**Kick-off: bionic arm and hand for below-elbow amputees**

A chain of limb-fitting clinics wants a left bionic prosthetic hand on a forearm socket, controlled by two forearm muscles. Its wearers have small hands and work in stores, kitchens and care homes. They hang bags on the fingers and knock them on shelves, and the clinics do the repairs.

- Volume: 300 a year in one hand size, each socket made to its wearer's scan. Works cost: at most €3,500.
- Size: at most 185 mm from wrist to middle fingertip, 80 mm across the palm without the thumb, and 60 mm across the wrist, to pass a cuff.
- Mass as worn, with battery: 690 g.
- Grips: 36.6 N in a three-digit pinch, 26.5 N in a key grip, 140 N in a power grip. The wearer must also be able to point. A full fist takes at most 1.5 s.
- With the power off, a closed hand keeps its grip. It carries 45 kg on four hooked fingers, 25 kg on one, and 6 kg on a fingertip.
- An open finger that is knocked from behind gives way and comes back unharmed.
- The hand turns all round at the wrist, stays where it is set against 1.5 N m, and comes off without tools.
- One charge lasts a 12-hour day with 400 full grips. The clinics' chargers are for 7.4 V lithium packs and have a 3.5 x 1.35 mm barrel plug.
- The wearer can cut all drive power with the other hand.
- The stumps end 130 mm or more behind the base of the hand.
- Surroundings: indoors, with dust and sweat. Wet work is done in a glove.

We have a machine shop, an assembly room and an electronics bench. Within a day's drive there are foundries, rubber and plastics moulders, sheet-metal and wire shops, printing bureaus, forges, extruders, platers, heat treaters and board assemblers.

---

**What 25 kg does to one finger**

The motors only have to grip. The hanging loads are far larger and come with the power off, so they size the fingers. A bag handle halfway along the first segment of a hooked finger pulls 245 N on a lever of 18.2 mm about the knuckle pin, which makes 4.5 N m. Whatever drives the finger must hold that without current.

**Where five motors can go**

Pointing, pinching and hooking need fingers that move separately. One large motor with tendons would be light, but it closes all the fingers together. A motor inside each finger fails on length: a gear motor strong enough is 38 mm long, and a small hand leaves 34.5 mm between knuckle and middle joint. So the four finger motors lie side by side in the palm. Each drive ends 75.5 mm behind its knuckle, and the middle knuckle is 90 mm from the wrist. The drives converge toward the wrist by 2.5 and 7.5 degrees a side. This fits them into the narrowing palm, spreads the open fingers and draws the closing ones together. The thumb is 90 mm long from its pivot, so it holds its own motor.

For holding, I compare a worm wheel in the knuckle with a screw and nut. A wheel of 8 mm radius would put 4.5 N m / 8 mm = 560 N on one or two teeth. An M4 x 0.7 screw pulls a bronze nut, and a link takes that pull to a pin in the first finger segment. With the finger bent by 88 degrees the link's lever is 7.1 mm, so 25 kg pulls 625 N. There 3.7 mm of the nut's closed ring are on the screw's thread, about five turns. If half of that length carries, the shear is 625 N / 23 mm² = 27 MPa. The lead angle is 3.6 degrees, so the screw holds by itself down to a friction of 0.055, and I need no brake. A thrust ball bearing takes the pull.

The motor gives 3.4 mN m/A through a 20:1 gearhead. With 80% efficiency in the gearhead, 35% in the nut and 87% in its guide, that is 149 N an ampere, or 238 N at 1.6 A. On the straight finger's lever of 8.4 mm this makes 2.0 N m. I estimate that the pinch needs 165 N at the nut and the power grip 195 N. The motor runs far above its steady rating for about a second, then the screw holds. The board limits current, time and summed heat.

At 7.4 V and 0.1 A the motor turns at about 20,000 rev/min, so the nut makes 11.7 mm/s. Its 15.4 mm of travel closes the knuckle by 90 degrees in 1.3 s.

**Fingers that give way**

The middle joint could have its own motor, but four more would add 70 g and a lot of cost. A hardened steel link from the knuckle mount to the outer segment bends it instead, by 89 degrees while the knuckle turns 90.

The link from nut to finger has a long slot. The nut's pin pulls on one end of it. A knock from behind slides the link along the pin, the finger folds, and a torsion spring stands it up again. I make this link the fuse of the drive, in soft 5052 aluminium. Its two rails are 1 x 2 mm each, so 625 N gives 156 MPa. They stretch from 770 N, to spare the dearer parts.

Each finger sits in a cast stainless mount, held to the chassis by one M3 screw and two dowels. The drive's housing pushes on the back of this mount, so most of the 625 N closes inside the finger. The hook load still tries to tip the mount about its top edge. That puts 245 N x 29 mm / 4.6 mm, about 1.5 kN, on the screw, or 310 MPa; with the handle at the finger's bend it is 2.1 kN, or 410 MPa.

There are 1,200 fingers a year, which pays for tools. The first segments are investment cast in A356 aluminium. The outer ones are injection moulded in glass-filled nylon, with chloroprene tips. The pivot holes are reamed after casting and moulding.

**A thumb with two jobs**

Pinch and key grip need the thumb in two places. A sixth drive to swing it would cost a motor, an encoder and a bridge, and neither the price nor the mass allows that. The other hand swings it through 68 degrees. Two sprung balls on hardened cams press a stop pin to either end of a slot. A magnet and a reed switch tell the board which end it is.

The thumb's flexion uses the fingers' drive unchanged, so one design is made 1,500 times a year. The key grip asks 26.5 N x 83 mm = 2.2 N m. The drive gives 238 N x 11.5 mm = 2.7 N m, and the lever is never shorter over the thumb's 34 degrees.

**A wrist that turns and comes off**

A threaded collar would need several turns from one hand. A bayonet with three lobes needs a sixth of a turn, and three balls click it shut. The hub turns in a 6804 ball bearing with a bronze bush behind it. The bush is there for side loads: 59 N on a fingertip puts 59 x 175 / 12.6 = 820 N on it. Nine more balls click into 24 flutes, in steps of 15 degrees. A bought six-pole coaxial plug on the axis turns without end.

**Covers and arm**

The chassis is milled from 7075. At 300 sets a year I have the covers sintered in PA12 and painted, which needs no moulds. Both sockets are sintered too, as each is different. The 2,200 mAh pack lies between the outer and the inner socket, in front of the stump. Two bought electrodes sit in the inner socket. Three M3 screws join the sockets.

**Wires**

One board under the back cover drives everything. It tightens one or two digits at a time, each at up to 1.8 A, so the supply carries 3.6 A behind a 4 A fuse. The thumb's lead has a slack loop under its rubber gaiter. The electrodes are fed through 220 ohm, so a short there draws under 40 mA.

**Assembly and repair**

Each finger is built on the bench with its drive. The thumb mount, fairing, palm shell, thumb and gaiter go on the chassis first. The fingers follow from the front, then the wrist hub, board and back cover. A finger comes off with its drive by one screw, once its lead is unplugged and, at the index finger, the tie of the thumb's lead is cut. For that the back cover must come off, and the gaiter is bonded under its edge. A clinic has to peel and re-bond it. Whether the clinics can do that is still to be asked; if not, this edge needs a clamp instead of glue.

**Against the brief**

The model that follows has neither the stronger fuse nor the lighter parts asked for below. The fuse holds up its release, as a falling load can hurt someone; so does the mass, until it is met or the clinics accept more.

- Size: met. 165 of 185 mm long, 73 of 80 mm across the palm, 51 of 60 mm across the wrist.
- Mass: missed. I estimate 784 g against 690 g; pack and gear motors alone are 182 g. To lose 94 g, the two sockets, the chassis and the steel knuckle mounts have to be worked out lighter, and still carry the 45 kg. If that falls short, will the clinics accept a heavier hand?
- Pinch, key and power grip: to be tested. They need an estimated 165, 190 and 195 N of the 238 N at the nut.
- Pointing: met. Each finger has its own drive.
- Fist in 1.5 s: 1.3 s by calculation at 7.4 V; to be tested on a nearly flat pack. Below 6.5 V the same sum exceeds 1.5 s, so a pack used further down needs a faster gearhead.
- Grip kept without power: to be tested with fresh grease, as it rests on friction.
- 25 kg on a finger: missed. A thin handle slides down to the finger's bend, about 28 mm from the knuckle pin, and pulls 245 N x 28 mm / 7.1 mm = 970 N; the fuse parts at 4 mm² x 230 MPa = 920 N, and the load falls. Before release it must be made to stretch only from twice that pull, 1,940 N, and be tested so, and all else that takes the pull, lead screw, thrust bearing and mount screw included, must hold more than the fuse does. A harder alloy for the link alone won't do: at 1,940 N the nut's two lugs, each 1.85 x 4.4 mm, would bend at 1,940 N x 3.4 mm / 11.9 mm³ = 550 MPa, past the yield of phosphor bronze, so the nut has to be reworked as well.
- 6 kg on a fingertip: to be tested. It pulls about 595 N in the straight finger.
- 45 kg on four fingers: to be tested on the whole arm, down to the inner socket's hold on the elbow.
- Knocks from behind: to be tested. The slot allows 88 degrees of fold.
- Wrist: it turns all round and comes off without tools, met. Its hold is an estimated 1.8 N m before friction, to be tested.
- A day's charge: to be tested. 12 h at 70 mA and 400 grips at 2.6 mAh take 1.9 of 2.2 Ah, so a pack that has aged below 86% has to be replaced.
- Charger and power switch: met. One bought module holds the 3.5 x 1.35 mm barrel socket for the 7.4 V pack and a slide switch that cuts all drives.
- Stump: met. The inner socket's cup ends 120 mm behind the hand, and the stumps at 130 mm or more.
- Dust and sweat: to be tested. The joints have no seals, and sweat rusts the screws, plungers, bearings and circlips; these have to be changed to stainless steel. Whether a glove goes over the hand for wet work isn't shown and has to be tried.
- Cost: not costed; it has to be priced against the €3,500 before release. The common drive, the hand-set thumb and the coupled middle joints serve it.

Two more limits remain. The index finger closes fully only when the thumb is out of its way, and this wrist doesn't fit other makes of socket.

design.py (build123d, millimetres) builds the pieces and their assembly, and ends with product, the parts list, where each made piece names the folder of its shop programs. Its other words: bodies: what moves as one, the first standing still; joins: how the copies of a body hold; joints: a tree, each at 0 in the pose drawn; stops: copies that meet at the end of a range; loops: pins that close a linkage; couples: gears, screws, belts and cables; followers: pushed along until they touch; springs: their two ends; order: each copy with the way it comes from, and how far; show: about six seconds of the product at work; stands: false if it is held, hung or bolted down; mounted: what a wall, door or bench holds; slings: cloth or cord fast to two bodies; bends: pressed aside as the other moves; carries: the load of its use; yearly: how many are made in a year; spec: the ratings, loads, sizes and flows of such a product; drives: what moves each axis; tools: tool points with their payload; harnesses: wires and cables with their ends, holds and runs, cut to length. Part 1 of 3:

FILE: design.py
"""Myoelectric left hand, small size, with quick-release wrist, on a below-elbow socket."""
import math
from bisect import bisect
from functools import cache
from itertools import accumulate

from build123d import *


# Hand frame: origin on the wrist face, X toward the fingers, Y toward the little finger, Z to the back of the hand.
AXIS_HEIGHT = 51
HAND = Pos(0, 0, AXIS_HEIGHT) * Rot(0, 0, -90)

# ---- Fingers. Finger frame: origin on the knuckle pin, X along the open finger, Z to its back.
FINGER_NAMES = ("index", "middle", "ring", "little")
KNUCKLES = [(88, -27.6, 7.5), (90, -9.2, 7), (89, 9.2, 5.5), (85, 27.6, 2.5)]
FAN = (-7.5, -2.5, 2.5, 7.5)  # open fingers spread, closing fingers draw together
ROLL = (6, 1, -1, -3)  # index and middle tip meet on the thumb
FLEX = (72, 88, 88, 88)
FLEX_RANGE = 90
FIRST_LENGTH = 34.5
PIVOT_PIN, LINK_PIN, RUNNING_PLAY, PRESS = 2.5, 2, 0.05, 0.02
PIVOT_SEAT, LINK_SEAT, HARD_EYE = PIVOT_PIN - PRESS, LINK_PIN - PRESS, LINK_PIN + 2 * RUNNING_PLAY  # an eye that is hardened gets twice the play
ANCHOR = (-3.4, -4.2)  # coupling link's pin in the knuckle mount
HORN = (-4, 3.8)  # its pin in the outer segment, from the middle joint
CRANK = (7.4, -8)  # clevis pin in the first segment
LINK_THICK, LINK_SLOT, EYE_R, BOSS_R, LEAD_IN = 2.5, 2.8, 2.2, 2.3, 0.3
LINK_LENGTH = math.dist(ANCHOR, (FIRST_LENGTH + HORN[0], HORN[1]))
CLEVIS_LENGTH, CLEVIS_THICK, CLEVIS_SLOT, CLEVIS_RAIL, FOLD_TRAVEL = 19.8, 2, 2.2, 1, 15.2
MOUNT_WIDTH, MOUNT_SLOT, MOUNT_TOP, MOUNT_BACK, MOUNT_WALL = 12.3, 8.5, 11.1, -12, 3
MOUNT_SCREW, MOUNT_SCREW_Z, SHOULDER = 3, 6.2, 2.7  # the first segment meets the shoulder when the finger is straight
MOUNT_DOWELS, DOWEL_LENGTH, DOWEL_PROUD, WINDOW_TOP = [(-4.2, 5.3), (4.2, 5.3)], 6, 2, 3.3
HOOD_LINE = (-2, 4.1, 4.6, 0.2)  # front end, from and to height, depth
FIRST_WIDTH, FIRST_NARROW, FIRST_TOP, FIRST_CEILING, FIRST_WEB, FIRST_BACK_END = 16, 14, 5.6, 3.4, 7, 24.5
HUB_WIDTH, SIDE_PLAY = 10.4, 0.2
SCOOP_AT, SCOOP_SIZE = (14.5, 8, 5.6), (9.6, 4.8)
DISH_AT, DISH_SIZE, DISH_FLOOR = (17.5, -3.4), (4.6, 2.2), 6.5
OUTER_ROWS = [(0, -2.8, 6.2, -4.9, 4.9, 3, 0), (10, -3, 6.4, -5, 5, 3, 0), (22, -4.4, 4.6, -5, 5, 3, 0), (35, -7.2, 2, -4.5, 4.5, 2.2, 0)]
TIP_AT, TIP_BEND, TIP_D, TIP_LENGTH = (32.5, -2), 20, 9.4, 8.2
TIP_PEG, TIP_BEAD, TIP_PEG_LENGTH, GLUE_GAP = 4.2, 5.2, 5, 0.05
OVAL_AT, OVAL_SIZE, OVAL_LEAN, OVAL_WEB = (21.5, 0.1), (18, 4.8), -10, 2.4
HUB_RING, HUB_RING_DEPTH = (3.6, 6.8), 0.4
SPRING_WIRE, SPRING_R, SPRING_PITCH, SPRING_TURNS, SPRING_LEGS, SPRING_PRELOAD = 0.7, 2.65, 0.73, 10, (10.5, 5.3), 65
BUSH_D, BUSH_LENGTH = 4.2, 9

# ---- Screw drive, alike in all five digits; along X in the finger frame
DRIVE_Z = -3
HOUSING_D, HOUSING_END, TONGUE_WIDTH, TONGUE_Z, HOUSING_FLAT, HOUSING_SLOT_END = 12, -41.5, 8.2, 2, 4.3, -30.4
NUT_D, NUT_FRONT, NUT_BACK, NUT_CHIN, CHIN_GAP = 8, 6.6, -2.4, 1.8, 3.4
LUG_WIDTH, LUG_FRONT, LUG_DROP, LUG_END, FORK_ROOT, FORK_GAP = 6, 2, 6, 8, 2.6, 2.3
SCREW_D, SCREW_LEAD, SCREW_TIP, SCREW_RELIEF = 4, 0.7, -9, (-29.2, -30.6, 3)
THRUST_AT, THRUST_BEARING = -30.8, (4, 9, 4)  # F4-9M
SCREW_FLANGE_D, SCREW_FLANGE, SCREW_HEAD_D, SCREW_END, TANG, TANG_DEPTH = 7.6, 1, 5.5, -37.2, 1.5, 1.7
MOTOR_D, MOTOR_FACE, MOTOR_LENGTH, MOTOR_THREAD_PITCH = 10, -37.5, 38, 0.5
MOTOR_END = MOTOR_FACE - MOTOR_LENGTH
NUT_PIN_Z = DRIVE_Z - LUG_DROP

# ---- Thumb. Swing frame: X along the post, Z outward. Thumb frame: a finger's drive turned round, X toward the root.
SWING_AT, SWING_START, SWING_RANGE = (17, -7, -15), 8, 68
THUMB_PIVOT_R, THUMB_CRANK, THUMB_LINK_LENGTH = 22, (6, 11.5), 14.5
THUMB_PIVOT, THUMB_LEAN, THUMB_RANGE = (-4, 3.5), 17, (15, 49)
POST_D, BARREL_R, BARREL_FROM, BARREL_TO, LUG_THICK = 3, 4.15, -3.2, 8.8, 6.4
CAM_R, CAM_WIDTH, CAM_CORNER, CAM_TAIL_R = 8, 6.2, 0.3, 2.7
STOP_PIN, STOP_R, STOP_SLOT, STOP_BOSS_R = 3, 4.2, 3.2, 2.5
THUMB_MOUNT_WALL, THUMB_MOUNT_BACK, THUMB_MOUNT_REACH, THUMB_MOUNT_FOOT = CAM_R + 0.3, 16, 6.8, -5.2
THUMB_MOUNT_SCREWS, THUMB_SCREW_SEAT = [(7.6, -2.1), (32, -2.1)], -1.3
CAM_XS = (BARREL_FROM - LINK_THICK / 2, BARREL_TO + LINK_THICK / 2)
THUMB_JOINT, THUMB_PAD_AT, THUMB_END, THUMB_PAD_D = -47.5, -81, -94, 17
THUMB_ROWS = [(THUMB_JOINT, -13.2, 5, -8.3, 8.3, 3.6, 0), (-30, -13.2, 5.8, -8.5, 8.5, 3.6, 0), (-12, -13.2, 8, -8.3, 8.3, 3.8, 0), (1, -12, 8.6, -8, 8, 4, 0)]
THUMB_TIP_ROWS = [(THUMB_PAD_AT, -7.7, 7.7, -10.6, 4.5, (2, 3.2), DRIVE_Z), (-66, -8, 8, -11.2, 4.6, (2.4, 3.4), DRIVE_Z), (THUMB_JOINT, -8.3, 8.3, -13.2, 5, (3.2, 3.7), DRIVE_Z)]
THUMB_PEG, THUMB_BEAD, THUMB_PEG_LENGTH = 9, 10.4, 8
TIP_PIN_AT, TIP_PIN, TIP_PIN_SHIFT, LOCK_PIN_AT = (-44.6, -9.9), 1.5, -0.6, (-26, 5.8)
SOLE_LENGTH, SOLE_WIDTH, SOLE_BED, SOLE_FACE = 18, 11.5, 7.2, 9.2
FACET_AT, FACET_LEAN = (13, 1), 35
THUMB_BORE, LUG_WAY, LUG_WAY_Z, LEAD_WAY_AT, LEAD_WAY_D = 12.1, 6.6, -11.6, (-5.15, -8.8), 3.6
GROMMET_BORE, GROMMET_LENGTH = 3, 30

# ---- Chassis
FLOOR, DECK, KEEL_TOP = -9, 10.8, -3.6
BAR_BACK, BULKHEAD_FACE, BULKHEAD_BACK, WINDOW_WIDTH = -20, HOUSING_END - 0.1, 39.5, 12.4
KEEL_SIDES, REAR_WALL, REAR_HALF, NOTCH_HALF, CORNER_R = (-12, 11), 5, 19, 8, 2.6
HUMP_R, HUMP_Z, MOTOR_HOLE, LUG_SLOT = 7.8, 3, 10.2, 7
THUMB_RELIEF = (36, 50, -14.5, -3.5)  # from, to, side, height: room for the thumb and its lead
CAM_RELIEF, CAM_RELIEF_DEPTH = (10.5, 29.1, -5.6, 0.8, 3.1), 1.1
WRIST_SCREWS = [(-15, 7), (15, 7), (-15.5, -5), (15.5, -5)]
BOARD_SCREWS = [(60, -15.9), (60, 16)]
COVER_SCREWS = [(43, -14.5), (43, 14.5)]
PALM_SCREWS = [(42, 0), (60, 0)]
FAIRING_SCREWS = [(72, -15.5), (71, 16.5)]
REED_AT, MAGNET_AT = (14, KEEL_SIDES[0] - 1.25, -6.5), (0.4, 7.5)  # the magnet faces one end of the reed, as its middle is dead
BOARD_THICK, BOARD_OUTLINE = 1, [(22, -18.7, 1), (22, 18.7, 1), (32.6, 18.7, 1), (32.6, 25.5, 1), (63, 25.5, 3), (63, -25.5, 3), (32.6, -25.5, 1), (32.6, -18.7, 1)]
BUTTON_AT, BUTTON_HEIGHT = (56, 0), 1.6

# ---- Skin of the hand: rows are x, y0, y1, z0, z1, fullness (above, below), widest line
HAND_ROWS = [(0.2, -24, 24, -24, 24, (2, 2), 0), (14, -28.5, 28.5, -25, 24, (2.25, 2.2), 0.5), (32, -33, 33, -24, 24, (2.6, 2.5), 1.5),
             (52, -36, 36, -19, 22.5, (3.1, 2.8), 2), (75, -36, 36, -15, 19.5, (3.6, 3.1), 2)]
HAND_END, SKIN, SEAM, SPLIT_Z = (7, "flat"), 1.5, 0.2, -7
COVER_EDGE = [(66, -40), (66, -25), (67.5, -17), (66.5, -8), (67.5, 0), (66, 8), (66.5, 17), (63.5, 25), (63.5, 40)]
KNUCKLE_ROWS = [(-27, -9.6, 9.6, -15.8, 13.2, (2.3, 3.5), 1.5), (-10.4, -9.8, 9.8, -16, 13.2, (2.3, 3.5), 1.5)]
FAIRING_SEAM = (9.4, -0.3, 0.2)  # floor, from and to height
INSET_AT, INSET_SIZE, INSET_DEPTH = (34, 0.5), (46, 11, 4), 0.6
PANEL_AT, PANEL_SIZE, PANEL_RISE = (47, 0), (16, 10.5), 1.2
PAD_ANGLE, PAD_AT, PAD_SIZE, PAD_BASE, PAD_RIB, PAD_RIBS, PAD_RIB_PITCH, PAD_BEZEL = 35, (43, 0), (18.5, 10.5), 0.9, 1.7, 8, 3.8, 1.8
RIDGE_X, RIDGE_SIZE, RIDGE_LEAN, RIDGE_TOPS = -26, (15, 7.5), 8, (13.8, 15.2, 16.6, 18.2)
GAITER_CORNERS = [(14.5, -10.5, 11.5), (20, -26, 11.5), (28, -29.5, 11.5), (33.5, -17, 11.5), (26.5, -10.5, 11.5)]  # x, y, radius
GAITER_HEIGHTS, GAITER_EDGE, GAITER_WALL, GAITER_FLANGE, SLEEVE_BOND = (-30, -2.5), 11, 0.9, 2.5, -56
SLEEVE_ROWS = [(-17, 8.8, -13.5, 7.6), (-30, 8.8, -13.5, 6.1), (THUMB_JOINT, 8.6, -13.5, 5.3), (-60, 8.1, -11.9, 4.8)]  # x, half width, z0, z1 inside
THUMB_BED, THUMB_BED_FROM = (-10, 10, -14.9, 14, 6.5), -13

# ---- Wrist, along X of the hand. A sixth of a turn of the collar frees the hand.
PLATE_D, PLATE_THICK, NECK_D = 45, 3, 23.5
WRIST_BEARING, WRIST_BEARING_AT = (20, 32, 7), -6.5  # 6804
CLIP_GROOVE, CLIP_THICK = 19, 1.2  # DIN 471
HUB_SEAT, RING_SEAT = WRIST_BEARING[0] + 0.01, WRIST_BEARING[1] + 0.02  # the bearing stays on the hand and slides out of the ring
JOURNAL_D, JOURNAL_CONE, HUB_END, WRIST_BUSH, WRIST_BUSH_D = 18, (-19, -20.4), -24.5, (-20.7, -24.7), 21  # the second support
COAX_D, COAX_FLANGE_D, COAX_FLANGE, COAX_PIN = 13, 16, 1.5, 6
PLUG_AT, PLUG_D, PLUG_END, PLUG_GROOVE, PLUG_KEY = -27, 14.2, -32.7, 16.8, (2, 6.9)  # DIN 472; the key's width and radius
FLUTES, FLUTES_FROM, RATCHET_X, RING_PLUNGERS = 24, -16.2, -17.6, 12
BALL_D, BALL_DIP = 2.5, 0.55
COLLAR_D, COLLAR_CORE, COLLAR_FROM, COLLAR_TO, STUDS, STUD_GAP = 51, 48, -0.4, -20, 30, 2
STUD_ROWS = [(-3, -9.5), (-12.5, -19)]
BAYONET_D, LOBES, LOBE_D, LOBE_R, LOBE_BACK, BAYONET_PLAY, BAYONET_END_PLAY, COLLAR_BORE = 38.5, 3, 42, 15, -14.5, 0.05, 0.15, 28.5
RING_FROM, RING_BAND, RING_D, RING_STEP, RING_END, RING_SPIGOT = -7, (-20.3, -25.5), 51, -15, -34, 44
RING_HOLLOW, RING_BOSS, RING_BOSS_END, RING_WEB = 40, 24.5, -30, -22
WRIST_PLUNGER, THUMB_PLUNGER = 4, 8
PLUNGER_SIZES = {4: (9, BALL_D, 0.8, 0.7), 8: (16, 4.5, 1.5, 1.25)}  # by thread: length, ball, stroke, pitch
BALL_PRELOAD = {WRIST_PLUNGER: 0.15, THUMB_PLUNGER: 0.57}  # the play in the cams' eyes takes 0.3 of the thumb's

# ---- Socket
SOCKET_ROWS = [(-208, -37, 37, -45, 25, 2.3, -10), (-160, -35, 35, -41, 26, 2.3, -7.5), (-100, -31, 31, -34, 26.5, 2.2, -4), (-57, -27, 27, -28, 25.5, 2.1, -1), (RING_BAND[1], -25, 25, -25, 25, 2, 0)]
SOCKET_WALL = 2.4
TRIM_LINE = [(-132, 32), (-150, 19), (-172, 6), (-194, -12), (-200, -30), (-194, -52)]
# The cup is widest at the elbow's condyles; its ears and lower lip close in behind them and hold it on the arm.
CUP_ROWS = [(-215, -25, 25, -36, 17, 2.6, -14), (-197, -27.5, 27.5, -37.5, 19, 2.6, -13), (-183, -32.8, 32.8, -39.8, 22, 2.3, -9), (-168, -31.5, 31.5, -38.8, 22.9, 2.3, -8),
            (-152, -28.6, 28.6, -37.2, 23.1, 2.3, -7), (-118, -26.5, 26.5, -35.2, 23.2, 2.3, -6)]
CUP_END, CUP_WALL = (20, "dome"), 2
TRIM_PATH, TRIM_D = [(-54, -68), (-48, -25), (-56, 3), (-73, 19), (-94, 20), (-117, 7), (-138, -17), (-144, -50)], 7  # x, degrees above the side
BATTERY, BATTERY_AT, CRADLES = (70, 18.5, 36.5), (-79.5, 0, -1), [(-52, -41), (-113.5, -106.5)]
BOOT_WALL, BOOT_DEPTH, BOOT_SQUEEZE, PACK_LEAD_Z = 1.5, 8, 0.5, 12
SOCKET_SCREWS = [((-123, -13.2, 23.7), (0, 0.33, -0.94)), ((-123, -28.1, -21.9), (0, 0.88, 0.47)), ((-123, 0, -36.5), (0, 0, 1))]  # head and way in
SOCKET_PAD, INSERT_D, INSERT_LENGTH = 3, 4, 6
ELECTRODE, ELECTRODE_AT, ELECTRODE_PORT = (27, 6, 18), (-158, 27.6, -7.5), 1
SWITCH_BODY, SWITCH_FLANGE, SWITCH_AT, SWITCH_TRAVEL = (28, 11, 12), (33, 1.5, 16), (-76, -27, -2), 4

SIDE, END, PLAN = Plane.XZ, Plane.YZ, Plane.XY
CUT, KEEP = Mode.SUBTRACT, Mode.INTERSECT


# ---------------------------------------------------------------- sketches and features
def belt(*wheels):
    """The face inside a line that runs anticlockwise round circles (x, y, r): r < 0 is a hollow, no r a corner."""
    wheels = [(Vector(w[0], w[1]), w[2] if len(w) > 2 else 0) for w in wheels]
    runs = []
    for (a, ra), (b, rb) in zip(wheels, wheels[1:] + wheels[:1]):
        heading = math.atan2((b - a).Y, (b - a).X) + math.asin((ra - rb) / (b - a).length)
        out = Vector(math.sin(heading), -math.cos(heading))
        runs.append((a + out * ra, b + out * rb))
    edges = []
    for (p, q), (following, _) in zip(runs, runs[1:] + runs[:1]):
        edges.append(Edge.make_line(p, q))
        if (following - q).length > 1e-6:
            edges.append(Edge.make_tangent_arc(q, (q - p).normalized(), following))
    return Face(Wire(edges))


def outline(*corners):
    """A polygon (x, y), with a radius on the corners given as (x, y, r)."""
    if sum(a[0] * b[1] - b[0] * a[1] for a, b in zip(corners, corners[1:] + corners[:1])) < 0:
        corners = corners[::-1]
    wheels = []
    for before, here, after in zip(corners[-1:] + corners[:-1], corners, corners[1:] + corners[:1]):
        p, r = Vector(*here[:2]), here[2] if len(here) > 2 else 0
        u, v = (Vector(*before[:2]) - p).normalized(), (Vector(*after[:2]) - p).normalized()
        centre = p + (u + v) * (r / abs(v.cross(u).Z)) if r else p
        wheels.append((centre.X, centre.Y, math.copysign(r, v.cross(u).Z)))
    return belt(*wheels)


def oblong(x0, x1, y0, y1, r=0):
    return outline((x0, y0, r), (x1, y0, r), (x1, y1, r), (x0, y1, r))


def arch(width, bottom, top):
    return belt((-width / 2, bottom), (width / 2, bottom), (0, top - width / 2, width / 2))


def oval(at, half):
    return Pos(*at) * Face(Wire(Edge.make_ellipse(*half)))


def prism(face, plane, start, end):
    """A sketch on a plane, extruded from start to end along the plane's normal."""
    return Solid.extrude(plane.offset(start) * face, plane.z_dir * (end - start))


def across(face, width):
    """A side view, extruded evenly to both sides."""
    return prism(face, SIDE, -width / 2, width / 2)


def block(x0, x1, y0, y1, z0, z1):
    return prism(oblong(x0, x1, y0, y1), PLAN, z0, z1)


def rod(d, start, end):
    way = Vector(end) - Vector(start)
    return Solid.make_cylinder(d / 2, way.length, Plane(start, z_dir=way))


def cross_hole(d, at):
    return rod(d, (at[0], -12, at[1]), (at[0], 12, at[1]))


def pin_hole(d, at, width):
    """A cross hole with a lead-in on both faces."""
    half, mouth = width / 2, d + 2 * LEAD_IN
    return along((at[0], 0, at[1]), (0, 1, 0)) * turned((-12, 0), (-12, mouth), (-half, mouth), (LEAD_IN - half, d), (half - LEAD_IN, d), (half, mouth), (12, mouth), (12, 0))


def turned(*profile):
    """A body of revolution about X from corners (x, diameter) or (x, diameter, radius)."""
    return Solid.revolve(outline(*[(p[0], p[1] / 2, *p[2:]) for p in profile]), 360, Axis.X)


def along(at, way):
    """Turns a body of revolution so that its X points that way."""
    return Plane(at, z_dir=way).location * Rot(0, -90, 0)


PITCH = {2: 0.4, 3: 0.5, 4: 0.7}


def tapped(d, depth, at, way):
    """A blind tapped hole, drilled three pitches deeper."""
    core, floor = d - PITCH[d], depth + 3 * PITCH[d]
    return along(at, way) * turned((0, 0), (0, d), (depth, d), (depth, core), (floor, core), (floor + 0.3 * core, 0))


def drilled(d, depth, at, way):
    return along(at, way) * turned((0, 0), (0, d), (depth, d), (depth + 0.3 * d, 0))


def beaded_peg(neck, bead, length, more=0.0):
    """A pad is stretched over the bead and bonded."""
    return turned((-1, 0), (-1, neck + more), (0.4 * length, neck + more), (0.46 * length, bead + more), (length, bead + more, 0.3 * bead), (length, 0))


def point(frame, *at):
    return tuple((frame * Pos(*at)).position)


def direction(frame, *way):
    return tuple((frame * Pos(*way)).position - frame.position)


def section(x, y0, y1, z0, z1, n, mid, slope, side):
    """The outline across X at x: y0 to y1 wide at height mid, z0 to z1 high. n: 2 an ellipse, 3 full, 6 nearly square; (above, below) if they differ. Both halves lean in from mid by slope, the draft."""
    y, half, edges = (y0 + y1) / 2, (y1 - y0) / 2, []
    for high, power in zip((z1 - mid, z0 - mid), n if isinstance(n, tuple) else (n, n)):
        if abs(high) < 1e-6:
            edges.append(Edge.make_line((x, y1, mid), (x, y0, mid)))
            continue
        lean = min(slope * abs(high), 0.6 * half)
        turns = [k * math.pi / 400 for k in range(401)]
        rise = [abs(math.sin(t)) ** (2 / power) if 0 < k < 400 else 0 for k, t in enumerate(turns)]
        fine = [Vector(x, y + (half - lean * r) * math.copysign(abs(math.cos(t)) ** (2 / power), math.cos(t)), mid + high * r) for t, r in zip(turns, rise)]
        run = [0, *accumulate((b - a).length for a, b in zip(fine, fine[1:]))]
        spots = [(bisect(run, s := run[-1] * k / 12) - 1, s) for k in range(1, 12)]
        points = [fine[0], *(fine[i] + (fine[i + 1] - fine[i]) * ((s - run[i]) / (run[i + 1] - run[i])) for i, s in spots), fine[-1]]
        ways = [Vector(0, -lean, way * high).normalized() * (run[-1] / 12) for way in (1, -1)]
        edges.append(Edge.make_spline(points, ways, parameters=list(range(13)), scale=False))
    return Wire([edges[side < 0], Edge.make_line((x, y0, mid), (x, y1, mid))] if side else edges)


def rounded(s, depth, how):
    """Rows that close the end s over depth: a "dome", a barrel about "y" or "z" (which narrows at its tip, for draft), or "flat" with an edge of that radius."""
    x, y0, y1, z0, z1, n, mid = s
    y, out = (y0 + y1) / 2, []
    for f in (0.12, 0.2, 0.3, 0.4, 0.5, 0.6, 0.7, 0.8, 0.87, 0.93, 0.97, 0.99, 1):
        fy, fz = {"dome": (f, f), "y": (1, f), "z": (f, 1 - (1 - f) ** 4 * 1.3), "flat": (1, 1)}[how]
        edge = abs(depth) * (1 - f) * (how == "flat")
        out.append((x + depth * (1 - math.sqrt(1 - f * f)), y + (y0 - y) * fy + edge, y + (y1 - y) * fy - edge, mid + (z0 - mid) * fz + edge, mid + (z1 - mid) * fz - edge, n, mid))
    return out


def even(rows):
    """Rows at even steps, on curves that pass through the given ones and never overshoot them: a loft through uneven sections bulges."""
    flat = [(*r[:5], *(r[5] if isinstance(r[5], tuple) else (r[5], r[5])), r[6]) for r in rows]
    steps = [math.hypot(b[0] - a[0], max(abs(v - u) for u, v in zip(a[1:5], b[1:5]))) for a, b in zip(flat, flat[1:])]
    rates = [[(v - u) / h for u, v in zip(a, b)] for a, b, h in zip(flat, flat[1:], steps)]
    slopes = [rates[0], *([2 * p * q / (p + q) if p * q > 0 else 0 for p, q in zip(a, b)] for a, b in zip(rates, rates[1:])), rates[-1]]
    out, count = [], min(max(round(sum(steps) / 15), 20), 40)
    for i in range(count):
        s, k = i * sum(steps) / (count - 1), 0
        while k < len(steps) - 1 and s > steps[k]:
            s, k = s - steps[k], k + 1
        t, h = s / steps[k], steps[k]
        r = [(1 + 2 * t) * (1 - t) ** 2 * a + t * (1 - t) ** 2 * h * p + t * t * (3 - 2 * t) * b + t * t * (t - 1) * h * q for a, b, p, q in zip(flat[k], flat[k + 1], slopes[k], slopes[k + 1])]
        out.append((*r[:5], (r[5], r[6]), r[7]))
    return out


def laid(rows, wall, start, end, past):
    rows = [(*r[:5], r[5] if len(r) > 5 else 2.5, r[6] if len(r) > 6 else (r[3] + r[4]) / 2) for r in rows]
    if wall:
        slope = lambda k, i: (rows[min(k + 1, len(rows) - 1)][i] - rows[max(k - 1, 0)][i]) / (rows[min(k + 1, len(rows) - 1)][0] - rows[max(k - 1, 0)][0])
        rows = [(r[0], *(r[i] + wall * math.hypot(1, slope(k, i)) * (1 if i % 2 else -1) for i in range(1, 5)), *r[5:]) for k, r in enumerate(rows)]
    for way, how in ((1, start), (-1, end)):
        first, rest = (rows[0], rows[1:]) if way > 0 else (rows[-1], rows[-2::-1])
        first = (first[0] + way * (wall if how else -past * bool(wall)), *first[1:])
        rows = ((rounded(first, way * max(how[0] - wall, 1), how[1]) if how else [first]) + rest)[::way]
    return even(rows)


def body(rows, wall=0.0, start=None, end=None, side=0, past=1.0, draft=1.5, at=Plane.XY):
    """A smooth solid along X through rows (x, y0, y1, z0, z1, n, mid); n and mid may be left off; mid = z0 (a flat bottom) is for solid bodies with square or dome ends only.
    start, end: (depth, "dome", "y", "z" or "flat") closes that end inside the first or last x, round or with an edge radius, and the next row lies further in than depth; None cuts it square and leaves it open.
    With wall: the room inside, which runs past an open end. side: 1 or -1 gives only what lies above or below mid; a room then reaches 1 past it, so that a half shell is the one less the other. at: where X, Y and Z lie."""
    rows = [(*r[:6], r[6] - side * bool(wall)) for r in laid(rows, wall, start, end, past)]
    near = [(rows[max(k - 1, 0)], rows[min(k + 1, len(rows) - 1)]) for k in range(len(rows))]
    steep = [min(math.hypot(1, max(abs(b[1] - a[1]), abs(b[2] - a[2])) / (b[0] - a[0])), 4) for a, b in near]
    return Solid.make_loft([at * section(*r, math.tan(math.radians(draft)) * s, side) for r, s in zip(rows, steep)])


# ---------------------------------------------------------------- linkages
def flexed(p, angle):
    c, s = math.cos(math.radians(angle)), math.sin(math.radians(angle))
    return p[0] * c + p[1] * s, p[1] * c - p[0] * s


def droop(a, b):
    """Degrees by which the line from a to b points below X."""
    return math.degrees(math.atan2(a[1] - b[1], b[0] - a[0]))


def hinged(at, angle=0):
    return Pos(at[0], 0, at[1]) * Rot(0, angle, 0)


def nut_pin(crank, length):
    return crank[0] - math.sqrt(length**2 - (crank[1] - NUT_PIN_Z) ** 2), NUT_PIN_Z


def finger_pose(frame, flex):
    """Where the links of a finger lie: a slider crank turns the knuckle, a crossed four-bar the middle joint."""
    middle, crank = flexed((FIRST_LENGTH, 0), flex), flexed(CRANK, flex)
    reach, horn = math.dist(middle, ANCHOR), math.hypot(*HORN)
    spread = math.degrees(math.acos((reach**2 + horn**2 - LINK_LENGTH**2) / (2 * reach * horn)))
    bend = droop(middle, ANCHOR) + spread - droop((0, 0), HORN)
    eye = [m + h for m, h in zip(middle, flexed(HORN, bend))]
    pin = nut_pin(crank, CLEVIS_LENGTH)
    return {"first": frame * hinged((0, 0), flex), "outer": frame * hinged(middle, bend), "link": frame * hinged(ANCHOR, droop(ANCHOR, eye)),
            "clevis": frame * hinged(pin, droop(pin, crank)), "nut": frame * Pos(pin[0], 0, DRIVE_Z)}


FINGERS = [Pos(*at) * Rot(0, 0, fan) * Rot(roll, 0, 0) for at, fan, roll in zip(KNUCKLES, FAN, ROLL)]
SWING = Pos(*SWING_AT) * Rot(90 + SWING_START, 0, 0)
THUMB, THUMB_SHUT = (SWING * hinged((0, THUMB_PIVOT_R), -lean) * Rot(0, 0, 180) * hinged(THUMB_PIVOT).inverse() for lean in (THUMB_LEAN, THUMB_RANGE[0]))
THUMB_EYE = point(THUMB.inverse() * SWING * hinged(THUMB_CRANK), 0, 0, 0)[::2]
THUMB_NUT_PIN = nut_pin(THUMB_EYE, THUMB_LINK_LENGTH)
FINGER_TIP, THUMB_PAD = hinged(TIP_AT, TIP_BEND), hinged((THUMB_PAD_AT, DRIVE_Z), 180)
# The spring's rear leg rises to the top of the mount's window, its front leg to the first segment's ceiling.
SPRING_LEANS = [math.degrees((roof - SPRING_WIRE / 2 - SPRING_R) / leg) for roof, leg in zip((WINDOW_TOP, FIRST_CEILING), SPRING_LEGS)]


# ---------------------------------------------------------------- finger
def knuckle_mount_window(start=MOUNT_BACK - 1):
    """For the drive's tongue and the nut."""
    return prism(oblong(-MOUNT_SLOT / 2, MOUNT_SLOT / 2, -12, WINDOW_TOP, 0.4), END, start, ANCHOR[0])


def knuckle_mount_room():
    """The slot under the hood, with a groove in each cheek that seats the spring's bush."""
    half = BUSH_D / 2 + 0.1
    return prism(arch(MOUNT_SLOT, -12, MOUNT_TOP - 1.5), END, MOUNT_BACK + MOUNT_WALL, 8).fuse(across(belt((0, 0, half), (8, -half), (8, half)), BUSH_LENGTH + 0.1))


def knuckle_mount_casting(seat=MOUNT_BACK):
    """Two bosses carry the anchor pin close to the link, and stop the nut when the finger is open."""
    end, low, high, depth = HOOD_LINE
    with BuildPart() as mount:
        add(across(belt((seat, -8), (MOUNT_BACK + 0.1, -8), (-11.3, -7.3, 0.6), (*flexed(CRANK, FLEX_RANGE), -2.6), (*ANCHOR, BOSS_R), (0, 0, 3.1), (SHOULDER, 2), (SHOULDER - 2, 4.6, 2),
                        (-3.6, MOUNT_TOP - 5, 5), (seat, MOUNT_TOP)), MOUNT_WIDTH))
        add(prism(arch(MOUNT_WIDTH, -9, MOUNT_TOP - 0.05), END, -13, 4), mode=KEEP)
        add([knuckle_mount_room(), knuckle_mount_window()], mode=CUT)
        add([rod(2 * EYE_R, (ANCHOR[0], side * LINK_SLOT / 2, ANCHOR[1]), (ANCHOR[0], side * 5, ANCHOR[1])) for side in (-1, 1)])
        add([block(seat, end, side * (MOUNT_WIDTH / 2 - depth), side * 7, low, high) for side in (-1, 1)], mode=CUT)
    return mount.part


def make_knuckle_mount():
    with BuildPart() as mount:
        add(knuckle_mount_casting())
        add([cross_hole(PIVOT_PIN + RUNNING_PLAY, (0, 0)), pin_hole(LINK_SEAT, ANCHOR, MOUNT_WIDTH)], mode=CUT)
        add(rod(MOUNT_SCREW + 0.2, (MOUNT_BACK, 0, MOUNT_SCREW_Z), (MOUNT_BACK + MOUNT_WALL, 0, MOUNT_SCREW_Z)), mode=CUT)
        add([drilled(LINK_PIN + RUNNING_PLAY, DOWEL_PROUD + 0.1, (MOUNT_BACK, y, z), (1, 0, 0)) for y, z in MOUNT_DOWELS], mode=CUT)
    return mount.part


def first_segment_rooms():
    """The fork round the knuckle mount; and the channel for the links with the fork round the outer segment."""
    knuckle = across(outline((-8, -14), (FIRST_WEB, -14), (FIRST_WEB, 0), (FIRST_WEB - 1, FIRST_CEILING, 0.5), (SHOULDER, FIRST_CEILING), (SHOULDER, 9), (-8, 9)), MOUNT_WIDTH + 2 * SIDE_PLAY)
    knuckle = knuckle.cut(cross_hole(2 * BOSS_R, CRANK))
    slot = across(outline((4, -14), (26, -14), (26, 4.2), (14, 4.2), (FIRST_WEB, 2.6), (4, 2.6)), LINK_SLOT + 0.2)
    hollow = prism(oblong(-4.4, 4.4, -14, -0.4, 1.5), END, 11, 26)
    fork = across(oblong(FIRST_BACK_END, 40, -14, 9), HUB_WIDTH + 2 * SIDE_PLAY)
    return knuckle, slot.fuse(hollow, fork)


def first_segment_casting():
    wide, narrow = FIRST_WIDTH / 2, FIRST_NARROW / 2
    with BuildPart() as scoop:
        with BuildSketch():
            Ellipse(*SCOOP_SIZE)
            split(bisect_by=Plane.XZ)
        revolve(axis=Axis.X)
    with BuildPart() as segment:
        add(across(belt((0, 0, 3.7), (0.6, -7.4, -3), (*CRANK, BOSS_R), (18, -3, 4.5), (26.5, -8, -4), (FIRST_LENGTH, 0, 3.2), (27.5, 5.4, -2.8),
                        (FIRST_BACK_END, FIRST_TOP + 0.5), (SHOULDER + 0.5, FIRST_TOP + 0.5)), FIRST_WIDTH + 2))
        crown = [END.offset(x) * outline((-half, -11), (half, -11), (half, FIRST_TOP, 3.6), (-half, FIRST_TOP, 3.6)).outer_wire()
                 for x, half in ((-5, wide), (9.5, wide), (21, narrow), (39, narrow))]
        add(Solid.make_loft(crown, ruled=True), mode=KEEP)
        add([Pos(SCOOP_AT[0], side * SCOOP_AT[1], SCOOP_AT[2]) * Rot(-90, 0, 0) * scoop.part for side in (-1, 1)], mode=CUT)
        add([prism(oval(DISH_AT, DISH_SIZE), SIDE, side * DISH_FLOOR, side * 9) for side in (-1, 1)], mode=CUT)
        for room in first_segment_rooms():
            add(room, mode=CUT)
    return segment.part


def make_first_segment():
    with BuildPart() as segment:
        add(first_segment_casting())
        add([pin_hole(PIVOT_SEAT, (0, 0), FIRST_WIDTH), pin_hole(PIVOT_SEAT, (FIRST_LENGTH, 0), FIRST_NARROW), pin_hole(LINK_SEAT, CRANK, FIRST_WIDTH)], mode=CUT)
    return segment.part


def outer_segment_slot(reach=12):
    """Room for the coupling link, and the core of the neck behind it; both taper for the mould's slide."""
    half, end = LINK_SLOT / 2, 4
    slot = prism(outline((-reach, -half - 0.01 * (reach + end)), (end, -half), (end, half), (-reach, half + 0.01 * (reach + end))), PLAN, -6, 11)
    core = Solid.make_loft([END.offset(x) * oblong(-half + lean, half - lean, -0.8 + lean, 4.2 - lean, 0.8).outer_wire() for x, lean in ((end - 0.6, 0.05), (10.5, 0.2))], ruled=True)
    return slot.fuse(core)


def outer_segment_moulding():
    with BuildPart() as segment:
        add(body(OUTER_ROWS, at=SIDE))
        add(FINGER_TIP * block(0, 10, -8, 8, -8, 8), mode=CUT)
        add(FINGER_TIP * Rot(45, 0, 0) * beaded_peg(TIP_PEG, TIP_BEAD, TIP_PEG_LENGTH))
        extrude(SIDE * belt((0, 0, 3.2), (2, 3.6, 3), (*HORN, 4.3)), amount=HUB_WIDTH / 2, both=True, taper=1)
        recess = Pos(*OVAL_AT) * Rot(0, 0, OVAL_LEAN) * belt(*[(end * (OVAL_SIZE[0] - OVAL_SIZE[1]) / 2, 0, OVAL_SIZE[1] / 2) for end in (-1, 1)])
        hollow = extrude(SIDE.offset(-6) * recess, amount=6 - OVAL_WEB / 2, taper=4, mode=Mode.PRIVATE)
        inner, outer = HUB_RING
        ring = along((HORN[0], HUB_WIDTH / 2, HORN[1]), (0, 1, 0)) * turned((0.1, inner), (0.1, outer), (-HUB_RING_DEPTH, outer - 0.6), (-HUB_RING_DEPTH, inner + 0.6))
        add([hollow, hollow.mirror(SIDE), ring, ring.mirror(SIDE)], mode=CUT)
        add(outer_segment_slot(), mode=CUT)
    return segment.part


def make_outer_segment():
    with BuildPart() as segment:
        add(outer_segment_moulding())
        add([cross_hole(PIVOT_PIN + 2 * RUNNING_PLAY, (0, 0)), cross_hole(LINK_PIN, HORN)], mode=CUT)
    return segment.part


def make_finger_pad():
    with BuildPart() as pad:
        add(turned((0, 0), (0, TIP_D), (TIP_LENGTH, TIP_D - 0.6, 4.2), (TIP_LENGTH, 0)))
        add(beaded_peg(TIP_PEG, TIP_BEAD, TIP_PEG_LENGTH, GLUE_GAP), mode=CUT)
    return pad.part


def coupling_link_outline():
    """The shank dips between the spring's coil and the clevis link's eye."""
    return belt((0, 0, 2), (LINK_LENGTH - 4.3, -3, -1.75), (LINK_LENGTH, 0, BOSS_R), (LINK_LENGTH + 5, 1.9, 2),
                (LINK_LENGTH - 1.2, 4.3, 1), (LINK_LENGTH - 5.6, 2.25, -1), (4.3, 3.3, -3.15))


def make_coupling_link():
    with BuildPart() as link:
        add(across(coupling_link_outline(), LINK_THICK))
        add([cross_hole(HARD_EYE, (x, 0)) for x in (0, LINK_LENGTH)], mode=CUT)
    return link.part


def make_clevis_link():
    """The nut's pin pulls on the end of the slot; an open finger that is pushed runs along it for 88 degrees and springs back."""
    # It is the drive's fuse: the soft rails carry the 625 N of 25 kg on a hooked finger, stretch from 770 N and part at 920 N.
    half = CLEVIS_SLOT / 2
    with BuildPart() as link:
        add(across(belt((-0.5, 0, half + CLEVIS_RAIL), (CLEVIS_LENGTH, 0, EYE_R)), CLEVIS_THICK))
        add([across(belt((0.1, 0, half), (FOLD_TRAVEL, 0, half)), CLEVIS_THICK), cross_hole(LINK_PIN + RUNNING_PLAY, (CLEVIS_LENGTH, 0))], mode=CUT)
    return link.part


def spring_wrap(flex):
    return 360 * SPRING_TURNS - sum(SPRING_LEANS) + flex


def spring_tips(flex):
    """Ends of the rear and the front leg. The coil winds about Y from the top of the pin."""
    front = flexed((SPRING_LEGS[1], SPRING_R), spring_wrap(flex))
    return (-SPRING_LEGS[0], 0, SPRING_R), (front[0], SPRING_PITCH * spring_wrap(flex) / 360, front[1])


def return_spring(flex):
    # 15 N mm and 450 MPa in the straight finger, 36 N mm and 1060 MPa in the fist
    rear, front = spring_tips(flex)
    leaves, half = flexed((0, SPRING_R), spring_wrap(flex)), SPRING_WIRE / 2
    with BuildPart() as spring:
        add(rod(2 * SPRING_R + SPRING_WIRE + 0.02, (0, -half - 0.01, 0), (0, front[1] + half + 0.01, 0)))
        add(rod(2 * SPRING_R - SPRING_WIRE - 0.02, (0, -1, 0), (0, BUSH_LENGTH, 0)), mode=CUT)
        add([rod(SPRING_WIRE, rear, (0, 0, SPRING_R)), rod(SPRING_WIRE, (leaves[0], front[1], leaves[1]), front)])
    return spring.part


def make_index_spring():
    return return_spring(FLEX[0])


def make_return_spring():
    return return_spring(FLEX[1])


def make_spring_bush():
    bore = PIVOT_PIN + 2 * RUNNING_PLAY
    with BuildPart() as bush:
        add(turned((0, bore), (0, BUSH_D), (BUSH_LENGTH, BUSH_D), (BUSH_LENGTH, bore + 2 * LEAD_IN), (BUSH_LENGTH - LEAD_IN, bore)))
    return bush.part


# ---------------------------------------------------------------- screw drive
HOUSING_NOSE, HOUSING_FIT, THRUST_BACK = MOUNT_BACK + MOUNT_WALL, HOUSING_D - 0.04, THRUST_AT - THRUST_BEARING[2]
MOTOR_CORE, MOTOR_THREAD_END = MOTOR_D - MOTOR_THREAD_PITCH, MOTOR_FACE + 0.5
FLANGE_BACK = THRUST_BACK - SCREW_FLANGE
SPACER_SEAT = FLANGE_BACK - 0.1  # the screw's end float


def make_drive_housing():
    with BuildPart() as housing:
        add(turned((HOUSING_NOSE, NUT_D), (HOUSING_NOSE, HOUSING_FIT), (HOUSING_END + 0.3, HOUSING_FIT), (HOUSING_END, HOUSING_FIT - 0.6), (HOUSING_END, MOTOR_D),
                   (MOTOR_THREAD_END, MOTOR_D), (MOTOR_THREAD_END, MOTOR_CORE), (SPACER_SEAT - 0.25, MOTOR_CORE), (SPACER_SEAT, THRUST_BEARING[1]),
                   (THRUST_AT, THRUST_BEARING[1]), (THRUST_AT, NUT_D)))
        add(block(MOUNT_BACK, 0, -7, 7, -7, 7).cut(block(MOUNT_BACK, 0, -TONGUE_WIDTH / 2, TONGUE_WIDTH / 2, TONGUE_Z, 7)), mode=CUT)  # the tongue clocks it
        add(block(HOUSING_SLOT_END, 0, -LUG_WIDTH / 2 - 0.05, LUG_WIDTH / 2 + 0.05, -7, 0), mode=CUT)  # keeps the nut from turning
        add(block(HOUSING_SLOT_END, 0, -7, 7, -7, -HOUSING_FLAT), mode=CUT)  # lets the drive pin in from the side
        add(prism(belt((*LOCK_PIN_AT, HARD_EYE / 2), (LOCK_PIN_AT[0], 9, HARD_EYE / 2)), PLAN, -7, 7), mode=CUT)  # a pin locks the thumb's drive by this groove
    return housing.part


def make_lead_screw():
    start, end, root = SCREW_RELIEF
    with BuildPart() as screw:
        add(turned((SCREW_TIP, 0), (SCREW_TIP, SCREW_D - 1.2), (SCREW_TIP - 0.6, SCREW_D), (start, SCREW_D), (start, root), (end, root), (end, SCREW_D),
                   (THRUST_BACK, SCREW_D), (THRUST_BACK, SCREW_FLANGE_D), (FLANGE_BACK, SCREW_FLANGE_D), (FLANGE_BACK, SCREW_HEAD_D), (SCREW_END, SCREW_HEAD_D), (SCREW_END, 0)))
        add(block(SCREW_END, SCREW_END + TANG_DEPTH, -TANG / 2, TANG / 2, -4, 4), mode=CUT)  # takes the gearhead's two flats
    return screw.part


def nut_outline():
    return Face(Wire.make_circle(NUT_D / 2 - 0.03)).fuse(oblong(-LUG_WIDTH / 2, LUG_WIDTH / 2, -LUG_END, 0, 0.5)).clean().face()


def make_drive_nut():
    """The long nose bears on the top of the bore against the link's tilt."""
    guide = NUT_D - 0.06
    with BuildPart() as nut:
        add(prism(nut_outline(), END, NUT_BACK, LUG_FRONT))
        add(turned((LUG_FRONT, 0), (LUG_FRONT, guide), (NUT_FRONT - LEAD_IN, guide), (NUT_FRONT, guide - 2 * LEAD_IN), (NUT_FRONT, 0)))
        add(block(LUG_FRONT, 8, -5, 5, -5, -NUT_CHIN), mode=CUT)  # a folded finger's crank passes here
        add(block(LUG_FRONT, 8, -CHIN_GAP / 2, CHIN_GAP / 2, -5, 0), mode=CUT)  # leaves the nose's thread blunt edges
        add([rod(SCREW_D, (-5, 0, 0), (8, 0, 0)), pin_hole(LINK_SEAT, (0, -LUG_DROP), LUG_WIDTH)], mode=CUT)
        add(block(-5, 5, -FORK_GAP / 2, FORK_GAP / 2, -9, -FORK_ROOT), mode=CUT)
    return nut.part


SPACER_D, SPACER_BORE, SPACER_LENGTH = MOTOR_CORE - 0.1, SCREW_HEAD_D + 0.1, SPACER_SEAT - MOTOR_FACE


def make_bearing_spacer():
    """The gearhead clamps it on its cone. It guides the screw and takes the light thrust of opening."""
    with BuildPart() as spacer:
        add(turned((0, SPACER_BORE), (0, SPACER_D), (SPACER_LENGTH - 0.2, SPACER_D), (SPACER_LENGTH, SPACER_D - 0.4), (SPACER_LENGTH, SPACER_BORE)))
    return spacer.part


def make_gear_motor():
    """Gearhead 12, motor 24 and encoder 2 long."""
    with BuildPart() as motor:
        add(turned((0, 3.05), (0, MOTOR_D - 0.6), (-0.3, MOTOR_D), (-12, MOTOR_D), (-12, MOTOR_D - 0.1), (2 - MOTOR_LENGTH, MOTOR_D - 0.1),
                   (2 - MOTOR_LENGTH, MOTOR_D - 0.6), (-MOTOR_LENGTH, MOTOR_D - 0.6), (-MOTOR_LENGTH, 0), (-6, 0), (-6, 3.05)))
    return motor.part


def make_motor_shaft():
    with BuildPart() as shaft:
        add(rod(3, (-5.95, 0, 0), (1.8, 0, 0)))
        add([block(0.2, 2, side * (TANG / 2 - 0.02), side * 2, -2, 2) for side in (-1, 1)], mode=CUT)
    return shaft.part


# ---------------------------------------------------------------- thumb
CAM = Rot(-SWING_RANGE / 2, 0, 0)  # Y points along the cams' lobes; the stop pin lies opposite
STOP_AT = point(Rot(-90 - SWING_START, 0, 0) * CAM, 0, -STOP_R, 0)[1:]


def bracket_end_view():
    return belt((-BARREL_R, 27), (0, 0, BARREL_R), (*STOP_AT, STOP_BOSS_R), (BARREL_R + 4.2, 7, -4.2), (BARREL_R, 27))


def bracket_side_view():
    return belt((BARREL_FROM, -6), (BARREL_TO, -6), (*THUMB_CRANK, BARREL_TO - THUMB_CRANK[0]), (0, THUMB_PIVOT_R, -BARREL_FROM))


BRACKET_SLOT = (3, 8.6, 15)  # floor, and the centres of its round ends


def make_thumb_bracket():
    floor, low, high = BRACKET_SLOT
    with BuildPart() as bracket:
        add(across(bracket_side_view(), 12))
        add(prism(bracket_end_view(), END, -8, 14), mode=KEEP)
        add([rod(POST_D + RUNNING_PLAY, (-8, 0, 0), (14, 0, 0)), rod(STOP_PIN - PRESS, (-8, *STOP_AT), (14, *STOP_AT))], mode=CUT)
        add([pin_hole(PIVOT_PIN + RUNNING_PLAY, (0, THUMB_PIVOT_R), 2 * BARREL_R), pin_hole(LINK_SEAT, THUMB_CRANK, 2 * BARREL_R)], mode=CUT)
        add(prism(belt((0, low, LINK_SLOT / 2), (0, high, LINK_SLOT / 2)), END, floor, 14), mode=CUT)
        add(rod(3.1, (MAGNET_AT[0], BARREL_R - 2, MAGNET_AT[1]), (MAGNET_AT[0], 6, MAGNET_AT[1])), mode=CUT)
    return bracket.part


def make_detent_cam():
    """A ball bears on one corner of the lobe or the other, and presses the stop pin to that end of its slot."""
    half = CAM_WIDTH / 2
    with BuildPart() as cam:
        with BuildSketch(SIDE) as lobe:
            add(belt((-STOP_R, 0, CAM_TAIL_R), (0, 0, half), (CAM_R + 1, -half), (CAM_R + 1, half), (0, 0, half)))
            Circle(CAM_R, mode=KEEP)
            fillet([corner for corner in lobe.vertices() if corner.X > half and abs(corner.Y) > 1], CAM_CORNER)
        extrude(amount=LINK_THICK / 2, both=True)
        add([cross_hole(POST_D + 2 * RUNNING_PLAY, (0, 0)), cross_hole(STOP_PIN + 2 * RUNNING_PLAY, (-STOP_R, 0))], mode=CUT)
    return cam.part


PLUNGER_CORE, PLUNGER_FLOOR = 6.8, THUMB_MOUNT_WALL - 2
THUMB_GAP = (BARREL_FROM - LINK_THICK - 0.1, BARREL_TO + LINK_THICK + 0.1)
THUMB_MOUNT_FROM, THUMB_MOUNT_TO, THUMB_MOUNT_TOP = THUMB_GAP[0] - LUG_THICK, THUMB_GAP[1] + LUG_THICK, FLOOR - SWING_AT[2]


def thumb_mount_end_view():
    return outline((-THUMB_MOUNT_REACH, THUMB_MOUNT_TOP, 3), (-THUMB_MOUNT_REACH, THUMB_MOUNT_FOOT, 4.5), (THUMB_MOUNT_BACK, THUMB_MOUNT_FOOT, 1), (THUMB_MOUNT_BACK, THUMB_MOUNT_TOP))

def stop_slot():
    """The stop pin meets its ends in the thumb's two positions."""
    half = SWING_RANGE / 2 - math.degrees((STOP_SLOT - STOP_PIN) / 2 / STOP_R)
    with BuildSketch() as slot:
        SlotArc(Edge.make_circle(STOP_R, start_angle=180 - half, end_angle=180 + half), STOP_SLOT)
    return slot.sketch.face()


def make_thumb_mount():
    screws = [(x - SWING_AT[0], y - SWING_AT[1]) for x, y in THUMB_MOUNT_SCREWS]
    with BuildPart() as mount:
        add(prism(thumb_mount_end_view(), END, THUMB_MOUNT_FROM, THUMB_MOUNT_TO))
        add(block(*THUMB_GAP, -8, THUMB_MOUNT_WALL, -6, 8), mode=CUT)
        add([rod(POST_D - PRESS, (-14, 0, 0), (20, 0, 0)), prism(stop_slot(), END, -14, 20)], mode=CUT)
        add([rod(THUMB_PLUNGER, (x, THUMB_MOUNT_WALL, 0), (x, THUMB_MOUNT_BACK, 0)) for x in CAM_XS], mode=CUT)
        add([rod(PLUNGER_CORE, (x, PLUNGER_FLOOR, 0), (x, THUMB_MOUNT_BACK, 0)) for x in CAM_XS], mode=CUT)
        add([rod(SINK_HOLE, (x, y, -6), (x, y, 8)) for x, y in screws], mode=CUT)
        add(block(-14, 20, screws[0][1] - WELL_D / 2, screws[0][1] + WELL_D / 2, -6, THUMB_SCREW_SEAT), mode=CUT)
    return mount.part


def make_thumb_link():
    with BuildPart() as link:
        add(across(belt((0, 0, BOSS_R), (THUMB_LINK_LENGTH, 0, BOSS_R)), CLEVIS_THICK))
        add([cross_hole(HARD_EYE, (x, 0)) for x in (0, THUMB_LINK_LENGTH)], mode=CUT)
    return link.part


def thumb_body_core(bore, start=THUMB_JOINT - 1):
    """Bore for the drive, with the ways for the nut's lug and for the motor's lead."""
    return rod(bore, (start, 0, DRIVE_Z), (MOUNT_BACK, 0, DRIVE_Z)).fuse(
        prism(oblong(-LUG_WAY / 2, LUG_WAY / 2, LUG_WAY_Z, DRIVE_Z, 0.8), END, start, MOUNT_BACK),
        prism(belt((*LEAD_WAY_AT, LEAD_WAY_D / 2), (-2, LEAD_WAY_AT[1] + 1, LEAD_WAY_D / 2 + 1)), END, start, MOUNT_BACK))


def thumb_body_casting(bore=THUMB_BORE - 1):
    with BuildPart() as thumb:
        add(body(THUMB_ROWS, at=SIDE))
        add(across(belt((-50, -15), (MOUNT_BACK, -15), (MOUNT_BACK, -5.5), (*THUMB_PIVOT, 3.6), (-14, 10), (-50, 10)), 20), mode=KEEP)
        add(block(MOUNT_BACK, 2, -MOUNT_SLOT / 2, MOUNT_SLOT / 2, -15, 12), mode=CUT)
        add(thumb_body_core(bore), mode=CUT)
    return thumb.part


def make_thumb_body():
    with BuildPart() as thumb:
        add(thumb_body_casting(THUMB_BORE))
        add([cross_hole(PIVOT_SEAT, THUMB_PIVOT), cross_hole(TIP_PIN - PRESS, TIP_PIN_AT)], mode=CUT)
        add(rod(LINK_SEAT, (*LOCK_PIN_AT, -15), (*LOCK_PIN_AT, 10)), mode=CUT)  # this pin takes a push on the back of the thumb
    return thumb.part


def make_thumb_tip():
    spigot_end = HOUSING_END - 0.4
    with BuildPart() as tip:
        add(body(THUMB_TIP_ROWS, draft=0))
        sole = THUMB_PAD_AT, THUMB_PAD_AT + SOLE_LENGTH
        add(block(*sole, -SOLE_WIDTH / 2, SOLE_WIDTH / 2, DRIVE_Z - SOLE_BED, DRIVE_Z - 1))
        add(block(*sole, -9, 9, -14, DRIVE_Z - SOLE_BED), mode=CUT)
        add(THUMB_PAD * beaded_peg(THUMB_PEG, THUMB_BEAD, THUMB_PEG_LENGTH))
        add(rod(HOUSING_D - 0.1, (THUMB_JOINT - 1, 0, DRIVE_Z), (spigot_end, 0, DRIVE_Z)))
        add(prism(oblong(0.1 - LUG_WAY / 2, LUG_WAY / 2 - 0.1, LUG_WAY_Z + 0.1, DRIVE_Z, 0.8), END, THUMB_JOINT - 1, spigot_end))
        add(Pos(0, 0, DRIVE_Z) * turned((-40, 0), (-40, MOTOR_HOLE), (THUMB_PAD_AT + 1, MOTOR_HOLE), (THUMB_PAD_AT, 7), (THUMB_PAD_AT - 5, 7, 2), (THUMB_PAD_AT - 5, 0)), mode=CUT)
        way = [END.offset(x) * belt((y, z, LEAD_WAY_D / 2), (-1, DRIVE_Z - 1, 2.6)).outer_wire() for x, y, z in ((THUMB_PAD_AT + 1, -4.4, -7.2), (sole[1], -4.6, -7.6), (THUMB_JOINT, *LEAD_WAY_AT), (-40, *LEAD_WAY_AT))]
        add(Solid.make_loft(way, ruled=True), mode=CUT)
        add(cross_hole(TIP_PIN + RUNNING_PLAY, TIP_PIN_AT), mode=CUT)
    return tip.part


def thumb_pad_hollow():
    return beaded_peg(THUMB_PEG, THUMB_BEAD, THUMB_PEG_LENGTH, GLUE_GAP)


def make_thumb_pad():
    """The flat sole bears in the key grip, the oval facet on the fingertips."""
    length = THUMB_PAD_AT - THUMB_END
    with BuildPart() as pad:
        with Locations((0, 0, SOLE_FACE - THUMB_PAD_D / 2 + 0.1)):
            add(turned((0, 0), (0, THUMB_PAD_D), (length, THUMB_PAD_D, 6), (length, 0)))
            with Locations(*[END.offset(x) for x in (1.4, 3.2, 5, 6.8)]):
                Torus(THUMB_PAD_D / 2 + 0.1, 0.55, mode=CUT)  # grip grooves
        half = SOLE_WIDTH / 2
        add(prism(outline((-half, SOLE_BED), (half, SOLE_BED), (half, SOLE_FACE, 1.6), (-half, SOLE_FACE, 1.6)), END, -SOLE_LENGTH, 0))
        add(hinged(FACET_AT, -FACET_LEAN) * block(0, 10, -10, 10, -10, 20), mode=CUT)
        add(thumb_pad_hollow(), mode=CUT)
    return pad.part


# ---------------------------------------------------------------- chassis
def on_drive(finger, x, y, *radius):
    """A corner in the chassis' plan, measured along and across a finger's drive."""
    return (*point(Pos(*point(FINGERS[finger], 0, 0, DRIVE_Z)) * Rot(0, 0, FAN[finger]), x, y, 0)[:2], *radius)


def chassis_front(x=MOUNT_BACK, half=HUMP_R):
    """The four seats of the knuckle mounts, stepped one behind the other."""
    return [on_drive(0, x, -half, 0.5), on_drive(0, x, 8, CORNER_R), on_drive(1, x, -7, 0.5), on_drive(1, x, 7, 0.5),
            on_drive(2, x, -7.5, CORNER_R), on_drive(2, x, 7, 0.5), on_drive(3, x, -8, CORNER_R), on_drive(3, x, half, 0.5)]


def chassis_plan():
    def flank(finger, side, keel):
        half = WINDOW_WIDTH / 2
        edge = on_drive(finger, BULKHEAD_FACE, side * 6.8, 0.5)
        return [on_drive(finger, BAR_BACK, side * HUMP_R, 0.5), on_drive(finger, BAR_BACK, -side * half, CORNER_R), on_drive(finger, BULKHEAD_FACE, -side * half, CORNER_R),
                edge, (BULKHEAD_BACK, edge[1] - side * 0.5, 0.5), (BULKHEAD_BACK, keel, 4), (REAR_WALL, keel, CORNER_R), (REAR_WALL, side * REAR_HALF, 1), (0, side * REAR_HALF, 1)]
    return outline(*chassis_front(), *flank(3, 1, KEEL_SIDES[1]), *flank(0, -1, KEEL_SIDES[0])[::-1])


def chassis_windows():
    half = WINDOW_WIDTH / 2
    return [outline(*[on_drive(f, x, y, CORNER_R) for x, y in ((BAR_BACK, -half), (BAR_BACK, half), (BULKHEAD_FACE, half), (BULKHEAD_FACE, -half))]) for f in (1, 2)]


def bar_end_view(more=0.0):
    """The knuckle bar from the front: a hump over each finger, with round valleys between."""
    humps = [point(f, (MOUNT_BACK + BAR_BACK) / 2, 0, HUMP_Z)[1:] for f in FINGERS][::-1]
    wheels = [(-18 - 2 * more, FLOOR - 1), (28.5 + 2 * more, FLOOR - 1), (30.5, -2, 2.5 + more)]
    for a, b in zip(humps, humps[1:]):
        wheels += [(*a, HUMP_R + more), ((a[0] + b[0]) / 2 + (b[1] - a[1]) / 2, (a[1] + b[1]) / 2 + 8, more - 3.2)]
    return belt(*wheels, (*humps[-1], HUMP_R + more), (-31, 2, 2.5 + more))


BAR_STEP = 64.5  # the humps stand in front of this, the board lies behind it
